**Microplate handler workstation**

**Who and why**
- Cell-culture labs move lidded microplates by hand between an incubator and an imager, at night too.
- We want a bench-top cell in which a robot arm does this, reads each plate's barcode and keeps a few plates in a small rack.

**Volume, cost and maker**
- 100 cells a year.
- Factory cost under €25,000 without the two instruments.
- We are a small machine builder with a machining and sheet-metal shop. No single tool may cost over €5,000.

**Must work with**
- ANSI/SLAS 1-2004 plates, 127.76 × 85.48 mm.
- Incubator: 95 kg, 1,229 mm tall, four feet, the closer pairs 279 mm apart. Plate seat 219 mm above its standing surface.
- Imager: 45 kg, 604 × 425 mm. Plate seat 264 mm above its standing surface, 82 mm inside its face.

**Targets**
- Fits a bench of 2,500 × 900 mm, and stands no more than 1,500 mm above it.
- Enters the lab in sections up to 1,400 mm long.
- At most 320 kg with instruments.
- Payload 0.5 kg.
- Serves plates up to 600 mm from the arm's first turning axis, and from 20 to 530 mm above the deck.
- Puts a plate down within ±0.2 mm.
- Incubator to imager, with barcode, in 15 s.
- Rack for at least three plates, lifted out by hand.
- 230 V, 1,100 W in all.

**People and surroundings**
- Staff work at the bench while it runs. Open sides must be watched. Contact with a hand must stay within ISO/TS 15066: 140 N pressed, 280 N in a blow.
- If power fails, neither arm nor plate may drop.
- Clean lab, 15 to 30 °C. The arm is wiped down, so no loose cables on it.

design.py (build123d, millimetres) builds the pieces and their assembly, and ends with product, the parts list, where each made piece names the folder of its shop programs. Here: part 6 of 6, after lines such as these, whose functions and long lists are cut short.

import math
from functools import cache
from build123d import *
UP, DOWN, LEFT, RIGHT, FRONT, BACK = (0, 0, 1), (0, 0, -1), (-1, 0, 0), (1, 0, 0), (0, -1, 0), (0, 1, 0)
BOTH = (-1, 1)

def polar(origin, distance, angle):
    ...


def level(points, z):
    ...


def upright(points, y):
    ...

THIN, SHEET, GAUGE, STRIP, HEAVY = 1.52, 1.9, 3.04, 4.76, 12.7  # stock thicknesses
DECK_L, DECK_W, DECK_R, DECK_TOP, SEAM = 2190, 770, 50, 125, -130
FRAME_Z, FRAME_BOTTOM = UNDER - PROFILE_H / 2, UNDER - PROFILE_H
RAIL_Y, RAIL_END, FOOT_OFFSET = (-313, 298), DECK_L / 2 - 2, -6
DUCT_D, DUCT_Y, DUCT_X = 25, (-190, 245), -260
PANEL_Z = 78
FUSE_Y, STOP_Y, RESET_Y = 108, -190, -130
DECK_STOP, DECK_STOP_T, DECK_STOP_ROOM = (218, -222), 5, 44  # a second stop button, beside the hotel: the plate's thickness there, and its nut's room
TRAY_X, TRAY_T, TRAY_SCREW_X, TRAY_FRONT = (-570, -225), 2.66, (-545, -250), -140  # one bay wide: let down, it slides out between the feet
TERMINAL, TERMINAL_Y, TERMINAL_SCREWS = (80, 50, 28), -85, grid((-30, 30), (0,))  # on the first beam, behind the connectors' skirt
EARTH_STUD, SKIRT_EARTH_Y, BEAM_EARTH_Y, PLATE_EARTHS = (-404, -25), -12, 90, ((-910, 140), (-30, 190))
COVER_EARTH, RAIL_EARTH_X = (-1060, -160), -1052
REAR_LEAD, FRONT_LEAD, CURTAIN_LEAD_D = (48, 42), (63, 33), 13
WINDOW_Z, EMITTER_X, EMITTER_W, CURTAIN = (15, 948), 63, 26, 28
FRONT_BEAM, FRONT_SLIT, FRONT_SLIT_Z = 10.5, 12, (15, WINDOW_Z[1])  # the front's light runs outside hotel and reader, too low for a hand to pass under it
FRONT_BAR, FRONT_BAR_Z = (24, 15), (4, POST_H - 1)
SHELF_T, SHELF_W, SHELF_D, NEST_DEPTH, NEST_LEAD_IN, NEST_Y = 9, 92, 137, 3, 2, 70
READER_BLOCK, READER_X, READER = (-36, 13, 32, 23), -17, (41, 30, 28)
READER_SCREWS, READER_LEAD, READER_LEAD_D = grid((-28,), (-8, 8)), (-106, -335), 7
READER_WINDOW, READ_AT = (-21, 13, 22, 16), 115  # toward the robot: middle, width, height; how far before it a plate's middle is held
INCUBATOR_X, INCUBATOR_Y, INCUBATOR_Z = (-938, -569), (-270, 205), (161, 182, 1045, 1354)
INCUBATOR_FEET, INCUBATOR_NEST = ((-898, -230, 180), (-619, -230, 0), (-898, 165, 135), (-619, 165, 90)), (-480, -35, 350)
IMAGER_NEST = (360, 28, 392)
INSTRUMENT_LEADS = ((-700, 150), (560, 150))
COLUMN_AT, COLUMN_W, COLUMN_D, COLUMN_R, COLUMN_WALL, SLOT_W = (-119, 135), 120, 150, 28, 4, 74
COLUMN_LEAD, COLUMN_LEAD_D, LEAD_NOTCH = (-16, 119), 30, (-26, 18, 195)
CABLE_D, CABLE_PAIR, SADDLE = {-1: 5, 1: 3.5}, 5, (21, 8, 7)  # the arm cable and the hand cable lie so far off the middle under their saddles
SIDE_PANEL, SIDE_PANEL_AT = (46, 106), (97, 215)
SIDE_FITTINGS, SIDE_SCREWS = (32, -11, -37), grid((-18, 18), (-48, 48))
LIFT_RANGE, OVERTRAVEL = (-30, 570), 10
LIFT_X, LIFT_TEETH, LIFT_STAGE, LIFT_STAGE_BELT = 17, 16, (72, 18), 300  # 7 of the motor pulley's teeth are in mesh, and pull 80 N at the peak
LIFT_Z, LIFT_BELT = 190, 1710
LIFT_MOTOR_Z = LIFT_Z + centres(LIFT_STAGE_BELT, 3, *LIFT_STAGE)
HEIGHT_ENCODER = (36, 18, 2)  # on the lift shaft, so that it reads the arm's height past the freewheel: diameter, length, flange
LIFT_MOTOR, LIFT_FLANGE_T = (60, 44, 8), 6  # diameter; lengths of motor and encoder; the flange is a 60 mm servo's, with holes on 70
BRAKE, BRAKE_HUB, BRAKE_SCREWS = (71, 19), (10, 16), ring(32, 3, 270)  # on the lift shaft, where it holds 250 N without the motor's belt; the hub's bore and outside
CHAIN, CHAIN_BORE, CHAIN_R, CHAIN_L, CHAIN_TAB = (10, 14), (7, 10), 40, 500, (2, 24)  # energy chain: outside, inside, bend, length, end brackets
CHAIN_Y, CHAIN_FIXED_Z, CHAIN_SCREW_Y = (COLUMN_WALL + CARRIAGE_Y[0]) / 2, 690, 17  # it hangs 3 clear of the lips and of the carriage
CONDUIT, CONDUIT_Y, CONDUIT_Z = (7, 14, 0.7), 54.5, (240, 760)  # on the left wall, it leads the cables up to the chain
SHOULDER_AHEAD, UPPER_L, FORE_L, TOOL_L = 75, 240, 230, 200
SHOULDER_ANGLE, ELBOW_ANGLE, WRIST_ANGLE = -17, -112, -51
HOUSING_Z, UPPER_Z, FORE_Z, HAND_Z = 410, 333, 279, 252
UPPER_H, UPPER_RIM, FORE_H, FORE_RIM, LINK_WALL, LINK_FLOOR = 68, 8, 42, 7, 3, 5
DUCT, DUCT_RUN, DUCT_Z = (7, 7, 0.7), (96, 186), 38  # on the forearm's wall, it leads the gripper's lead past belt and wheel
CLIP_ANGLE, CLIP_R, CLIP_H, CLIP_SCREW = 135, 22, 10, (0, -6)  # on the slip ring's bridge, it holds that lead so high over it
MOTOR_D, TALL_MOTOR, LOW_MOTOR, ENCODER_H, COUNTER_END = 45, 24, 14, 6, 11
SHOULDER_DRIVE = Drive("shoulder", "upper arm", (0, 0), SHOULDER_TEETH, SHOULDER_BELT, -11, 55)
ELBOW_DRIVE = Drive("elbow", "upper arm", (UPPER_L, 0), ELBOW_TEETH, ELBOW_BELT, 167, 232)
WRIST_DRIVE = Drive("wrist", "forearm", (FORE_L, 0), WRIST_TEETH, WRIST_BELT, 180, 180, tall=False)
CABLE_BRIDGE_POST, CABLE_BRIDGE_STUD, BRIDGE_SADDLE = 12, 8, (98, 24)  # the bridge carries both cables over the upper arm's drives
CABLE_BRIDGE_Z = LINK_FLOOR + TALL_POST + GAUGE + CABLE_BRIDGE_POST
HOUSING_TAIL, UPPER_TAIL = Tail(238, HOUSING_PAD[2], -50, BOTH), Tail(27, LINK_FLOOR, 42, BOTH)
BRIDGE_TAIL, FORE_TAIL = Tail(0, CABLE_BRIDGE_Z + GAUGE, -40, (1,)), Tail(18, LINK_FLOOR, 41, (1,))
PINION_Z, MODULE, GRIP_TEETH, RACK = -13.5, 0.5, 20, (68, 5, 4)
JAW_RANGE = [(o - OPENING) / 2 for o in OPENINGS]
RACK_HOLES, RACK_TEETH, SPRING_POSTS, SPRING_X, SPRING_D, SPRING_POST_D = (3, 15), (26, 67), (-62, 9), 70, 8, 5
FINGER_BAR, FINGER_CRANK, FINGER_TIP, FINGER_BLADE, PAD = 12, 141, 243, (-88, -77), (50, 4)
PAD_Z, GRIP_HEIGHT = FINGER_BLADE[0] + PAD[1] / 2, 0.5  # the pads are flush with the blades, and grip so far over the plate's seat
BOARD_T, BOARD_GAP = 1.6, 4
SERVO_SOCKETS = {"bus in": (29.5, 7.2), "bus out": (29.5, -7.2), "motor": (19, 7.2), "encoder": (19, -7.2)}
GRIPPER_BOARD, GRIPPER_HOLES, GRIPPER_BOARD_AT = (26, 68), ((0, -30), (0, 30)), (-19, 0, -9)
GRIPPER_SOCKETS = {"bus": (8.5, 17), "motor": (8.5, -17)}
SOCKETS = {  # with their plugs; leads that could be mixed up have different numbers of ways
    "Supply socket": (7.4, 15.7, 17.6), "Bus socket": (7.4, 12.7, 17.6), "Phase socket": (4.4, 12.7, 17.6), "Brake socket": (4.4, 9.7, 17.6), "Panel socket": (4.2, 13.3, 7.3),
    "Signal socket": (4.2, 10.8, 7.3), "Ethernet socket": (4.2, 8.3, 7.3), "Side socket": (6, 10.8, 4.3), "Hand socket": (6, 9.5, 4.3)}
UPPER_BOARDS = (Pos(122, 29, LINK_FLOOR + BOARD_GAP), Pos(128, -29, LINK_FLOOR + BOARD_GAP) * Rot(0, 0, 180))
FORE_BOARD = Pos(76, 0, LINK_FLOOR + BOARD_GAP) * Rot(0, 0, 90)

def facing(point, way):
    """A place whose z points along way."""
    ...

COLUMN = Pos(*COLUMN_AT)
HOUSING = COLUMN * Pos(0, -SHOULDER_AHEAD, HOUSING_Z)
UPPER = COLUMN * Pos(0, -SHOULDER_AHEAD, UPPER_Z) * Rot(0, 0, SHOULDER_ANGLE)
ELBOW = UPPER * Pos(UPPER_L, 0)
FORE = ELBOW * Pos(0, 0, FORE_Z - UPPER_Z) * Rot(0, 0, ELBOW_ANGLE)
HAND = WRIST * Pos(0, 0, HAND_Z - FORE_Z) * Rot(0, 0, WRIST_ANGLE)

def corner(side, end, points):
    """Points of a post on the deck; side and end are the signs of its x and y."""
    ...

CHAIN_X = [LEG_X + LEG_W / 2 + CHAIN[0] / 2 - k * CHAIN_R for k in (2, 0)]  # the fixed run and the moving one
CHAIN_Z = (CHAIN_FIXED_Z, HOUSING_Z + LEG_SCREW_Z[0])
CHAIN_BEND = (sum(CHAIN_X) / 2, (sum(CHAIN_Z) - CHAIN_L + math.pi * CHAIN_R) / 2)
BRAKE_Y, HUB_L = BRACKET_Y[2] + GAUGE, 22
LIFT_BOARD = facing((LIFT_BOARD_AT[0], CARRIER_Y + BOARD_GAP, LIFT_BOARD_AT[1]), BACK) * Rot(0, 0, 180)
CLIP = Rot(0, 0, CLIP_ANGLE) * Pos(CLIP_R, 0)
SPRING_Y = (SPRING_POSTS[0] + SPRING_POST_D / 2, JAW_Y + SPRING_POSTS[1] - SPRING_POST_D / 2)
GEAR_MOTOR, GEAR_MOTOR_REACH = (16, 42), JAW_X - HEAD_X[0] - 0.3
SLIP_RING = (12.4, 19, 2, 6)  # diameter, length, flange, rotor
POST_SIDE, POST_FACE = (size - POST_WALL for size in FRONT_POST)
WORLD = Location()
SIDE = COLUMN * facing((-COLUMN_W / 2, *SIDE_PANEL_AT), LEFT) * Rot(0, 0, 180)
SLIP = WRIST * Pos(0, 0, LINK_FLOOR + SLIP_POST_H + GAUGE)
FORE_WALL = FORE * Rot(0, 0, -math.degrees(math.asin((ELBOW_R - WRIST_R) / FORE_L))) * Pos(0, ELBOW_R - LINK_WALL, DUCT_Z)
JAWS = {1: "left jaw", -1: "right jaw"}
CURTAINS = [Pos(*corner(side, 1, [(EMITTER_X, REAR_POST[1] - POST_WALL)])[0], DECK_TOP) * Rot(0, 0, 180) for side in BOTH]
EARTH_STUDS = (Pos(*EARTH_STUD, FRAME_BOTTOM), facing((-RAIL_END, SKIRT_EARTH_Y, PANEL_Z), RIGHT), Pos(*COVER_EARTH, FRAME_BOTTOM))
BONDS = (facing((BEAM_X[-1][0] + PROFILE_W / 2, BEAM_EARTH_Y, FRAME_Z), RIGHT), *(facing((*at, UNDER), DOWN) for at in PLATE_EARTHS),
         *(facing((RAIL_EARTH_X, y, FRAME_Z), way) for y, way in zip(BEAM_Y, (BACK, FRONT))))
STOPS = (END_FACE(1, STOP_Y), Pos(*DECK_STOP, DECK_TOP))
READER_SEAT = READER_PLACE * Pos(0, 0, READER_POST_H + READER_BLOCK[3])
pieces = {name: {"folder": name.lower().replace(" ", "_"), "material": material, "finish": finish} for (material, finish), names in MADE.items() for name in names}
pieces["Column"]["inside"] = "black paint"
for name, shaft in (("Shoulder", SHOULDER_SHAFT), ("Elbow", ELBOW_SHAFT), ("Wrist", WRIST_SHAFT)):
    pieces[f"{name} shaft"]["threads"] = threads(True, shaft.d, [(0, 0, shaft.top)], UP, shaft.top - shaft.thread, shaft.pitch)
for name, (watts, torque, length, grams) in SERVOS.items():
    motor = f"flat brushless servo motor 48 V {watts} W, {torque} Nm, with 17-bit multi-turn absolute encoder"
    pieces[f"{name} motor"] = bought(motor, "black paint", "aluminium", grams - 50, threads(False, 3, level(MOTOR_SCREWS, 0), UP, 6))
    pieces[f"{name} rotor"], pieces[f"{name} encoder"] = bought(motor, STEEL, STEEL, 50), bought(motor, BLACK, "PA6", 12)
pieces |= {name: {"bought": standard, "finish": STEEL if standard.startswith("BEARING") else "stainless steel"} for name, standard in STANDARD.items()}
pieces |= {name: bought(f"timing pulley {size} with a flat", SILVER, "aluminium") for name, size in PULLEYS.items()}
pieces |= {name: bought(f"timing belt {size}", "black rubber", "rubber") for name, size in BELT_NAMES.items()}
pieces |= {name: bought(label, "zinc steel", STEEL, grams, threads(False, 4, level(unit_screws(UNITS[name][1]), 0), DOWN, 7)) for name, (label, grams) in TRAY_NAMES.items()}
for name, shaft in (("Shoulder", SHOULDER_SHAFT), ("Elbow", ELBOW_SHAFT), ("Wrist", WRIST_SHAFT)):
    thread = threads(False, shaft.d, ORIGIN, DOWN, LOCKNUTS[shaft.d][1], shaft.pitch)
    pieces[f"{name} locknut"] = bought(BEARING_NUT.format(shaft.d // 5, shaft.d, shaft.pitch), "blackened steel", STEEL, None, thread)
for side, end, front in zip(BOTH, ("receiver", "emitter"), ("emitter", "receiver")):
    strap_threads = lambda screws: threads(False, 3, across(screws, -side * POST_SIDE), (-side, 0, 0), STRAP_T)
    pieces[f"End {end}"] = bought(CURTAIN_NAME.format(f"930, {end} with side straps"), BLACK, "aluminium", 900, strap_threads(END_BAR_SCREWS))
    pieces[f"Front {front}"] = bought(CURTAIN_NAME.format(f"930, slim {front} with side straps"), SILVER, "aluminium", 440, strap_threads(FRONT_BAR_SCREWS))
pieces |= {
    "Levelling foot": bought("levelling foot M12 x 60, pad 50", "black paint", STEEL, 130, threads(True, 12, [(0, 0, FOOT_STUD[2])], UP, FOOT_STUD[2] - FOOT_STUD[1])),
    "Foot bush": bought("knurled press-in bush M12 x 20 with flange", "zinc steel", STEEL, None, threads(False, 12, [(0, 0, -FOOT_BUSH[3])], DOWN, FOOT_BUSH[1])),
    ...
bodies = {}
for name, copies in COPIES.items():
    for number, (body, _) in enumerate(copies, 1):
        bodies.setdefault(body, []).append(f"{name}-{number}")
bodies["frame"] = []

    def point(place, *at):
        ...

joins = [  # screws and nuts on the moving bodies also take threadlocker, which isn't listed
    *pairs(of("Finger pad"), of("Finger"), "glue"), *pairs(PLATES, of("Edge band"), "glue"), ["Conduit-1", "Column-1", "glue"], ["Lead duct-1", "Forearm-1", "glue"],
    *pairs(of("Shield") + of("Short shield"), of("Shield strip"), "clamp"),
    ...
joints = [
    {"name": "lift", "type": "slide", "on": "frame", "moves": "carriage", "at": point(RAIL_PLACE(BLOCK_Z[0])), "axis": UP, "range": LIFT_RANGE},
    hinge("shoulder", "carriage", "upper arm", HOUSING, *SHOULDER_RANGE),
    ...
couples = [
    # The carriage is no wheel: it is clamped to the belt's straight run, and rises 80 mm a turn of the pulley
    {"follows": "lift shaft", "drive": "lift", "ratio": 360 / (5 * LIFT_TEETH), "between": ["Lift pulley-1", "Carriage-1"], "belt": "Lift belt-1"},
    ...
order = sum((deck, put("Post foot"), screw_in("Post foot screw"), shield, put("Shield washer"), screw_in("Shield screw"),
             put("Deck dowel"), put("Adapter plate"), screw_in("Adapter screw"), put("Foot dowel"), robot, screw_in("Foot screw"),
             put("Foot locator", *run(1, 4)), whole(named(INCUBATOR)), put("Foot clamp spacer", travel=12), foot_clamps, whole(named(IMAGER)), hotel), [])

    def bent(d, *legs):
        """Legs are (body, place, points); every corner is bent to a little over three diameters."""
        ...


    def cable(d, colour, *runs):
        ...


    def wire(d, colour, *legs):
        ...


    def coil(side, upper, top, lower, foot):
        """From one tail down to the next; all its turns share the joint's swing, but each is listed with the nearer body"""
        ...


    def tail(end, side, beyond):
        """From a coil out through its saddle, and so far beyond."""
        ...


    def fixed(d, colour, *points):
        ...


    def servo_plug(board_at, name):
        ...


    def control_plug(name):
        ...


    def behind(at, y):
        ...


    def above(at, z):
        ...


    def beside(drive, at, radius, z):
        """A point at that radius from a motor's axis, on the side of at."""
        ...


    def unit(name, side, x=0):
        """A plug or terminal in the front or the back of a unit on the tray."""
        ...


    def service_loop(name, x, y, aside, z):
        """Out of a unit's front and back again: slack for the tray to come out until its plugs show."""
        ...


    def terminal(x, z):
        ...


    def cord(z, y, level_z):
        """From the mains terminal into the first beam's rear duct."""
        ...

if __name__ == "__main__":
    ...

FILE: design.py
    def rolling(name, side, back, in_chain, in_conduit, at_wall, turn, over):
        """From the controller, under the web, up the conduit, through the chain and down the shoulder's coil; the chain's bend is listed with the frame"""
        start, notch, low, x = control_plug(name), LEAD_NOTCH[0] + 3 * side, 167 - 3 * side, COLUMN_WALL - COLUMN_W / 2 + CONDUIT[0] / 2
        bend = [polar(CHAIN_BEND, CHAIN_R, angle) for angle in range(180, 361, 20)]
        return bent(CABLE_D[side], ("frame", COLUMN, [start, behind(start, back), (notch - 6, back, 300), (notch, back, low), (notch, in_conduit - 3, low), (x, in_conduit, 205), (x, in_conduit, turn),
                                                      (x, at_wall, turn), (x, at_wall, CONDUIT_Z[1] + 10), (CHAIN_X[0], at_wall - 2, CONDUIT_Z[1] - 20),
                                                      (CHAIN_X[0], in_chain, CHAIN_Z[0] + CHAIN_TAB[1]), *upright(bend, in_chain)]),
                    ("carriage", COLUMN, [(CHAIN_X[1], in_chain, CHAIN_Z[1])]), ("carriage", HOUSING, [(over[0][0], in_chain + SHOULDER_AHEAD, over[0][1]), *over[1:]]),
                    ("carriage", HOUSING * HOUSING_TAIL.way, tail(HOUSING_TAIL, side, 2)[::-1])) + coil(side, "carriage", HOUSING * HOUSING_TAIL.way, "upper arm", UPPER * UPPER_TAIL.way)

    SHOULDER_IN, SHOULDER_OUT, ELBOW_IN = servo_plug(UPPER_BOARDS[0], "bus in"), servo_plug(UPPER_BOARDS[0], "bus out"), servo_plug(UPPER_BOARDS[1], "bus in")
    WRIST_IN, WRIST_OUT, WRIST_PHASES, WRIST_SIGNAL = (servo_plug(FORE_BOARD, name) for name in SERVO_SOCKETS)
    LIFT_IN, _, LIFT_PHASES, LIFT_SIGNAL = (servo_plug(LIFT_BOARD, name) for name in SERVO_SOCKETS)
    HAND_BUS, HAND_MOTOR = (tuple(point(facing(GRIPPER_BOARD_AT, DOWN), x + SOCKETS["Side socket"][0] / 2, y, BOARD_T + 2.2)) for x, y in GRIPPER_SOCKETS.values())
    REAR, FORE_DUCT, LOW, HIGH, ON_TRAY = DUCT_Y[1], DUCT_Y[0], FRAME_Z - 4.5, FRAME_Z + 4.5, FRAME_BOTTOM + 15
    SKIN, BUTTONS, CORD_X = -RAIL_END - SHEET + 26, RAIL_END + SHEET - 40, -1060
    FORE_RISER, IN_DUCT = tail(FORE_TAIL, 1, 12), -DUCT[0] / 2
    lift_top = lambda y, d: (LIFT_X, y, LIFT_MOTOR_Z + d / 2)
    lift_rim = lambda y, d, z, angle: upright([polar((LIFT_X, z), d / 2, angle)], y)[0]
    BRAKE_LEAD = lift_rim(BRAKE_Y + BRAKE[1] / 2, BRAKE[0], LIFT_Z, 55)

    def over_bridge(side, beyond, riser, *onward):
        """From the shoulder's coil along the floor, up beside the belts, and through the bridge's first saddle."""
        low, high, (x, y) = LINK_FLOOR + CABLE_D[side] / 2, CABLE_BRIDGE_Z + GAUGE + CABLE_D[side] / 2, BRIDGE_SADDLE
        return (("upper arm", UPPER * UPPER_TAIL.way, tail(UPPER_TAIL, side, beyond)),
                ("upper arm", UPPER, [(*riser, low), *level([riser, (x - 8, y - side * CABLE_PAIR), (x + 10, y - side * CABLE_PAIR), *onward], high)]))

    def motor_leads(drive, board_at):
        phases, signal = servo_plug(board_at, "motor"), servo_plug(board_at, "encoder")
        return (wire(3, "orange", (drive.link, UPPER, [phases, above(phases, 39), beside(drive, phases, MOTOR_D / 2, 39)])),
                wire(1, "grey", (drive.link, UPPER, [signal, above(signal, 25), beside(drive, signal, 25, 18.5), beside(drive, signal, 18, 18.5)])))

    def curtain_loop(k, duct):
        """The six curtain leads lie side by side, from the duct to the relay."""
        start, y = unit("Safety relay", -1, -9 - 8 * k), -256 - 4.5 * k
        return (duct, y, HIGH), (start[0], y, HIGH), behind(start, -200), start

    def curtain_lead(side):
        start, (x, y), duct = point(CURTAINS[side > 0], -11 * side, -CURTAIN, 24), corner(side, 1, [REAR_LEAD])[0], DUCT_X + 4 * side
        return fixed(4, "black", start, (x, y, start[2]), (x, y, HIGH), (duct, y, HIGH), *curtain_loop(side > 0, duct))

    def front_leads(side):
        """Both bars of a front post send their leads down one grommet, and along the front rail to its duct."""
        (x, y), back, apart = FRONT_LEAD, POST_FACE - CURTAIN, 2.1
        runs = {1: [(x, back, 24), (x, y + apart, 24)], -1: [(x, FRONT_BEAM + FRONT_BAR[1] / 2, 24), (x, y - apart, 24)]}
        for way, run in runs.items():
            points, lane = [(*corner(side, -1, [p[:2]])[0], DECK_TOP + p[2]) for p in run], side * (2 + way)
            duct = DUCT_X + lane * apart
            yield fixed(4, "black", *points, above(points[-1], HIGH), (duct, points[-1][1], HIGH), *curtain_loop((7 - lane) // 2, duct))

    def rail_earth(bond, end):
        """From that end of the mains terminal to a lug under the rail's screw."""
        lug = point(bond, 0, 0, 2)
        return fixed(3, "green", (lug[0], TERMINAL_Y + end * TERMINAL[0] / 2, 97), above(lug, 97), above(lug, FRAME_Z + 4))

    def up_the_column(name, x, z, back):
        end, y = control_plug(name), COLUMN_AT[1] + COLUMN_LEAD[1] - 4.5
        return (("frame", WORLD, [(-240, y, z), (COLUMN_AT[0] + x, y, z)]),
                ("frame", COLUMN, [(x, COLUMN_LEAD[1] + 9, 160), (x, back, 215), (end[0], back, 350), behind(end, back), end]))

    def to_instrument(k, y, z, *points):
        x, y0 = INSTRUMENT_LEADS[k]
        return (*points, (x + y, y0, z), (x + y, y0, INCUBATOR_Z[0] + 2 * k))

    # Rails: 230 V through the inlet's switch and 10 A fuse to the terminal, for the incubator alone, and on through the 6 A breaker for the tray's inlet, outlets and imager.
    # Earth: the tray, the connector skirt, the mains cover, the first beam, both left rails, the rear posts and both deck plates have a stud or screw of their own; the ring lugs aren't drawn
    # 48 V 7.3 A from the motor supply through the safety relay's delayed contacts, with the chopper behind them, to the controller; it feeds all five drives.
    # 24 V 4.2 A from the logic supply to relay, light curtains, switch, controller, height encoder and the logic of all boards; the switch feeds the reader.
    # The controller fuses each branch: 48 V to the lift and to the arm cable (0.5 mm2) 5 A each, to the hand cable (0.14 mm2) and the slip ring 1 A; all 24 V 1 A.
    # Each servo board (a bridge of six 100 V MOSFETs, 6 A peak) drives one motor by a three-core lead and reads its encoder by a ribbon; the lift's stands in the column.
    # The controller steps the 48 V down to 24 V for the lift brake and switches it; the brake button frees it from the logic's 24 V, but only with the knob at service.
    # Whenever the lift's drive is off, a relay on the controller shorts its motor by a second lead: with the brake freed, the arm sinks at about 75 mm/s.
    # The gripper board steps the 48 V down to 24 V for its bridge (DRV8871), and drives and counts the gear motor behind the slip ring.
    # The arm cable serves shoulder and elbow, the hand cable wrist and gripper; each carries 48 V, 24 V, two returns and the CAN pair, in cores made for chains and torsion.
    # Three light curtains, each an emitter that faces its receiver, watch both ends and the whole front; each bar has its lead to the safety relay.
    # They stand too near to stop the arm before a hand reaches it, so the arm is limited by itself, after ISO/TS 15066: 140 N at rest, 280 N in a blow.
    # The freewheel leaves the lift only its weight to press with, 98 N with the payload; at their peaks the shoulder gives 33 N at the elbow, and the elbow 17 N at the wrist.
    # A second processor on the controller reads the height encoder (four cores in one lead: 24 V, return, RS-485), the other axes by CAN, and the STOP line.
    # It holds the tool to 750 mm/s, the lift to 150 mm/s downward and to 80 mm/s upward where less than 120 mm is left over the arm,
    # and the elbow 35 degrees from straight wherever anything stands ahead of the arm; past that it drops the brake and opens the relay by the PERMIT line.
    # The curtains and the two stop buttons, in series, open the relay too (stop category 1): the STOP line makes the controller brake all axes in 0.25 s, and after 0.5 s the 48 V is cut.
    # The lift's brake then falls in and the spring keeps the grip, until the reset.
    cables = [
        cable(CABLE_D[-1], "grey", rolling("arm", -1, 122, CHAIN_Y + 2.3, 52.5, 20.4, 800, [(CHAIN_X[1], 52), (23, 70, 49.5)]),
              bent(CABLE_D[-1], *over_bridge(-1, 7, (68, 29), (144, 34.5)), ("upper arm", UPPER, [(144, 34.5, 44), above(SHOULDER_IN, 33.7), SHOULDER_IN]))),
        cable(CABLE_D[1], "grey", rolling("hand", 1, 117, CHAIN_Y - 2.3, 57.5, 16, 806, [(CHAIN_X[1] - 1, 44), (27, 70, 48.75)]),
              bent(CABLE_D[1], *over_bridge(1, 5, (57, 28)), ("upper arm", ELBOW * BRIDGE_TAIL.way, tail(BRIDGE_TAIL, 1, 11)[::-1])),
              coil(1, "upper arm", ELBOW * BRIDGE_TAIL.way, "forearm", FORE * FORE_TAIL.way),
              bent(CABLE_D[1], ("forearm", FORE * FORE_TAIL.way, [*FORE_RISER, above(FORE_RISER[-1], 39.6 - LINK_FLOOR)]), ("forearm", FORE, [above(WRIST_IN, 39.6), WRIST_IN]))),
        wire(2, "grey", ("upper arm", UPPER, [SHOULDER_OUT, above(SHOULDER_OUT, 35), (135, 24, 35), (135, 24, 55), (114, -28, 55), (114, -28, 35), above(ELBOW_IN, 35), ELBOW_IN])),
        *motor_leads(SHOULDER_DRIVE, UPPER_BOARDS[0]), *motor_leads(ELBOW_DRIVE, UPPER_BOARDS[1]),
        wire(2.5, "orange", ("forearm", FORE, [WRIST_PHASES, above(WRIST_PHASES, 37), (72, 0, 37), (72, 0, 20), (WRIST_DRIVE.motor_at[0] - MOTOR_D / 2, 0, 20)])),
        wire(1, "grey", ("forearm", FORE, [WRIST_SIGNAL, above(WRIST_SIGNAL, 24), (97, 20, 24), (97, 20, 10), beside(WRIST_DRIVE, (97, 20), 18, 10)])),
        wire(2.5, "grey", ("forearm", FORE, [WRIST_OUT, above(WRIST_OUT, DUCT_Z)]), ("forearm", FORE_WALL, [(DUCT_RUN[0] - 5, IN_DUCT, 0), (DUCT_RUN[1] + 4, IN_DUCT, 0)]),
             ("forearm", SLIP * CLIP, [(6, 0, CLIP_H)]), ("forearm", SLIP, [(0, 0, CLIP_H), (0, 0, SLIP_RING[2])])),
        wire(2.5, "grey", ("hand", SLIP, [(0, 0, -SLIP_RING[1] - SLIP_RING[3])]), ("hand", HAND, [(0, 0, HAND_BUS[2]), (3, *HAND_BUS[1:]), HAND_BUS])),
        wire(2, "orange", ("hand", HAND, [HAND_MOTOR, (10, *HAND_MOTOR[1:]), (10, GEAR_MOTOR[0] / 2, HAND_MOTOR[2])])),
        wire(5, "grey", ("frame", COLUMN, [control_plug("lift"), behind(control_plug("lift"), 122), behind(LIFT_IN, 122), LIFT_IN])),
        wire(3, "orange", ("frame", COLUMN, [LIFT_PHASES, behind(LIFT_PHASES, 115), (LIFT_X, 111, 327), lift_top(111, LIFT_MOTOR[0])])),
        wire(1, "grey", ("frame", COLUMN, [LIFT_SIGNAL, behind(LIFT_SIGNAL, 109), (LIFT_X, 125, 312), lift_top(125, 36)])),
        wire(2.5, "red", ("frame", COLUMN, [control_plug("brake"), behind(control_plug("brake"), 133), (BRAKE_LEAD[0], 133, 232), above(BRAKE_LEAD, 232), BRAKE_LEAD])),
        wire(3, "orange", ("frame", COLUMN, [control_plug("phases"), behind(control_plug("phases"), 116), (44, 116, 463), (44, 116, 330), lift_rim(116, LIFT_MOTOR[0], LIFT_MOTOR_Z, 50)])),
        wire(3, "grey", ("frame", COLUMN, [control_plug("height"), behind(control_plug("height"), 127), (8, 127, 400), (LIFT_X, 134, 330), lift_rim(134, HEIGHT_ENCODER[0], LIFT_Z, 90)])),
        *(wire(3, "black", ("frame", COLUMN, [control_plug("panel"), behind(control_plug("panel"), 111 + 4 * k), (-42, 111 + 4 * k, 482), (-42, 111 + 4 * k, 300),
                                              (-34 + 4 * k, SIDE_PANEL_AT[0], 272), (-34 + 4 * k, SIDE_PANEL_AT[0], SIDE_PANEL_AT[1] + z)]),
               ("frame", SIDE, [(0, z, STRIP - 20)])) for k, z in enumerate(SIDE_FITTINGS)),
        wire(6, "black", ("frame", WORLD, service_loop("Safety relay", 40, -275, -240, LOW)), *up_the_column("supply", -11, LOW, 128)),
        wire(5, "blue", ("frame", WORLD, [*service_loop("Network switch", 20, -286, -232, ON_TRAY + 3), (-232, -200, HIGH)]), *up_the_column("network", -19, HIGH, 133)),
        fixed(3, "brown", (SKIN, 50, PANEL_Z), (-1054, 50, PANEL_Z), (-1054, FUSE_Y - 3, PANEL_Z), (SKIN + 4, FUSE_Y - 3, PANEL_Z)),
        fixed(3, "brown", (SKIN + 4, FUSE_Y + 3, PANEL_Z), (-1046, FUSE_Y + 3, PANEL_Z), terminal(-1046, PANEL_Z)),
        fixed(3, "blue", (SKIN, 40, PANEL_Z + 6), (-1052, 40, PANEL_Z + 6), terminal(-1052, PANEL_Z + 6)),
        fixed(3, "green", (SKIN, 30, PANEL_Z - 6), (-1052, 30, PANEL_Z - 6), terminal(-1052, PANEL_Z - 6)),
        fixed(3, "brown", (SKIN, 50, PANEL_Z + 6), (-1047, 50, PANEL_Z + 6), terminal(-1047, PANEL_Z + 6)),
        fixed(3, "green", (SKIN, 30, PANEL_Z), (-1058, 30, PANEL_Z), (-1058, SKIRT_EARTH_Y, PANEL_Z), point(EARTH_STUDS[1], 0, 0, 10)),
        fixed(3, "green", *cord(90, REAR - 6, HIGH), (-975, REAR - 6, HIGH), (-975, BEAM_EARTH_Y, FRAME_Z), point(BONDS[0], 0, 0, 3.2)),
        fixed(3, "green", *cord(66, REAR, FRAME_Z - 8), (PLATE_EARTHS[0][0], REAR, FRAME_Z - 8), (*PLATE_EARTHS[0], FRAME_Z - 8), point(BONDS[1], 0, 0, 3.2)),
        fixed(3, "green", *cord(86, REAR - 4.5, HIGH), (PLATE_EARTHS[1][0], REAR - 4.5, HIGH), (*PLATE_EARTHS[1], HIGH), point(BONDS[2], 0, 0, 3.2)),
        fixed(3, "green", (COVER_EARTH[0], TERMINAL_Y - TERMINAL[0] / 2, 100), (COVER_EARTH[0], -225, 100), (COVER_EARTH[0], -225, 70), (*COVER_EARTH, 70), point(EARTH_STUDS[2], 0, 0, 9)),
        *map(rail_earth, BONDS[3:], BOTH),
        fixed(7, "black", (SKIN, 170, PANEL_Z), (-1045, 170, PANEL_Z), terminal(-1045, 64)),
        fixed(6, "black", *cord(102, REAR + 4.5, HIGH), (-545, REAR + 4.5, HIGH), *service_loop("Tray inlet", 0, -230, -545, 98)[::-1]),
        fixed(3, "green", above(unit("Tray inlet", 1, 21), 72), (*EARTH_STUD, 72), (*EARTH_STUD, FRAME_BOTTOM - TRAY_T + 12)),
        fixed(6, "black", unit("Tray inlet", 1, 10), unit("Motor supply", -1, -5)),
        fixed(6, "black", unit("Tray inlet", 1, -10), unit("Logic supply", -1, 55)),
        fixed(5, "red", unit("Motor supply", -1, 50), unit("Safety relay", 1, -25)),
        fixed(4, "red", unit("Logic supply", -1, 30), (-460, -55, ON_TRAY), (-420, -55, 76), (-382, -10, 76), (-382, -40, ON_TRAY)),
        fixed(3, "red", unit("Logic supply", -1, -20), unit("Network switch", 1)),
        fixed(4, "red", unit("Safety relay", 1, 35), unit("Brake chopper", -1)),
        fixed(4, "yellow", *service_loop("Safety relay", 20, -250, -275, LOW), (-275, FORE_DUCT + 4.5, LOW), (120, FORE_DUCT + 4.5, LOW), (170, DECK_STOP[1], 92), point(STOPS[1], -11, 0, -33)),
        fixed(4, "yellow", point(STOPS[1], 11, 0, -33), (266, DECK_STOP[1], 92), (316, FORE_DUCT + 4.5, LOW), (BUTTONS, STOP_Y + 4.5, LOW)),
        fixed(3, "black", *service_loop("Safety relay", 0, -240, -283, HIGH), (-283, FORE_DUCT + 3, HIGH), (1043, FORE_DUCT + 3, HIGH), (1043, RESET_Y, PANEL_Z), (BUTTONS, RESET_Y, PANEL_Z)),
        *map(curtain_lead, BOTH), *front_leads(-1), *front_leads(1),
        wire(3.5, "grey", ("frame", READER_SEAT, [(-4, READER[1] / 2, 11), (-4, 28, 11), (0, 28, -20)]),
             ("frame", WORLD, [(*READER_LEAD, 175), (*READER_LEAD, FRAME_Z), (-140, -352, FRAME_Z), (DUCT_X, -352, LOW), *service_loop("Network switch", 40, -279, DUCT_X, LOW)[::-1]])),
        fixed(5, "blue", (SKIN, FORE_DUCT + 2, PANEL_Z), (-555, FORE_DUCT + 2, PANEL_Z), *service_loop("Network switch", 0, -260, -555, PANEL_Z)[::-1]),
        fixed(6, "black", *to_instrument(0, -4.5, LOW, *cord(95, REAR + 4.5, LOW), (-704.5, REAR + 4.5, LOW))),
        fixed(5, "blue", *to_instrument(0, 4.5, HIGH, *service_loop("Network switch", -15, -275, -559, HIGH), (-559, FORE_DUCT - 4.5, HIGH), (-695.5, FORE_DUCT - 4.5, HIGH))),
        fixed(6, "black", *to_instrument(1, -4.5, LOW, *cord(60, REAR - 4.5, LOW), (555.5, REAR - 4.5, LOW))),
        fixed(5, "blue", *to_instrument(1, 4.5, LOW, *service_loop("Network switch", -35, -245, -400, 98), (-400, FORE_DUCT - 4.5, LOW), (564.5, FORE_DUCT - 4.5, LOW))),
    ]


    def reach(x, y, z, bearing_deg, bend):
        """Joint values that bring the fingers to a plate's seat at (x, y, z); bend is the elbow's side."""
        wx, wy = polar((x - COLUMN_AT[0], y - COLUMN_AT[1] + SHOULDER_AHEAD), -TOOL_L, bearing_deg)
        elbow = bend * math.acos((wx ** 2 + wy ** 2 - UPPER_L ** 2 - FORE_L ** 2) / (2 * UPPER_L * FORE_L))
        shoulder = math.degrees(math.atan2(wy, wx) - math.atan2(FORE_L * math.sin(elbow), UPPER_L + FORE_L * math.cos(elbow)))
        return {"lift": z + GRIP_HEIGHT - HAND_Z - FINGER_BLADE[0], "shoulder": round(shoulder - SHOULDER_ANGLE, 1), "elbow": round(math.degrees(elbow) - ELBOW_ANGLE, 1),
                "wrist": round(bearing_deg - shoulder - math.degrees(elbow) - WRIST_ANGLE, 1)}

    at_incubator = lambda lift: reach(*INCUBATOR_NEST[:2], INCUBATOR_NEST[2] - 6 + lift, -180, -1)
    at_imager = lambda lift: reach(*IMAGER_NEST[:2], IMAGER_NEST[2] - NEST_DEPTH + lift, 0, 1)
    at_reader = reach(*point(READER_SEAT, READER_WINDOW[0], READER[1] / 2 + READ_AT, READER_WINDOW[1] - 7), -90, -1)
    # The elbow changes sides high over the imager, with the hand turned back under the forearm, so that arm and plate stay behind the light curtain.
    HIGH_LIFT, PAD_CLEAR = 450, 9
    folded, stretched = ({"lift": HIGH_LIFT, "shoulder": 0, "elbow": elbow, "wrist": -elbow} for elbow in (0, -ELBOW_ANGLE))
    over_imager = at_imager(0) | {"lift": HIGH_LIFT}
    show = [{"move": move, "seconds": seconds} for move, seconds in (
        ({"lift": 230, "grip": PAD_CLEAR}, 0.5), (at_incubator(50), 0.5), (at_incubator(0), 0.35), ({"grip": 0}, 0.2), (at_incubator(50), 0.25),
        (at_reader | {"lift": 230}, 0.6), (at_reader, 1.1), (folded, 0.8), (stretched, 0.6), (over_imager, 0.75), (at_imager(50), 1.2), (at_imager(0), 0.35),
        ({"grip": PAD_CLEAR}, 0.2), (over_imager, 0.5), (stretched, 0.75), (folded | {"grip": 0}, 0.6), ({"lift": 0}, 3.1))]

    product = {
        "name": "Microplate handler workstation",
        "yearly": 100,
        "pieces": pieces,
        "bodies": bodies,
        "joins": joins,
        "joints": joints,
        "stops": [*({"joint": "lift", "at": at, "between": ["Carriage-1", f"Buffer-{k}"]} for k, at in enumerate(LIFT_RANGE, 1)),
                  *({"joint": name, "at": at, "between": [jaw_copy, "Head cover-1"]} for name, jaw_copy in (("grip", "Left jaw-1"), ("second jaw", "Right jaw-1")) for at in JAW_RANGE)],
        "couples": couples,
        "slings": [["Energy chain-1", "frame", "carriage"]],
        # Each speed is that axis's own top: with the arm stretched the controller slows it, so that it can always stop in time. The lift's forces act upward only.
        "drives": [{"joint": "lift", "by": ["Lift motor-1", "Lift rotor-1"], "rated": 140, "peak": 210, "speed": 500, "brake": True},
                   {"joint": "shoulder", "by": ["Shoulder motor-1", "Shoulder rotor-1"], "rated": 3, "peak": 8, "speed": 180},
                   {"joint": "elbow", "by": ["Elbow motor-1", "Elbow rotor-1"], "rated": 1.5, "peak": 4, "speed": 360},
                   {"joint": "wrist", "by": ["Wrist motor-1", "Wrist rotor-1"], "rated": 0.5, "peak": 1, "speed": 360},
                   {"joint": "grip", "by": ["Grip motor-1", "Grip motor shaft-1"], "rated": 40, "peak": 60, "speed": 50}],
        "tools": [{"on": "Gripper body-1", "at": point(HAND, TOOL_L, 0, PAD_Z), "payload_kg": 0.5}],
        "springs": [{"copy": "Grip spring-1", "from": ["hand", point(HAND, SPRING_X, SPRING_Y[0], PINION_Z)], "to": [JAWS[1], point(HAND, SPRING_X, SPRING_Y[1], PINION_Z)]}],
        "cables": cables,
        "order": order,
        "show": show,
        "spec": {"grams": 293000, "volts": 230, "watts": 1100},
    }
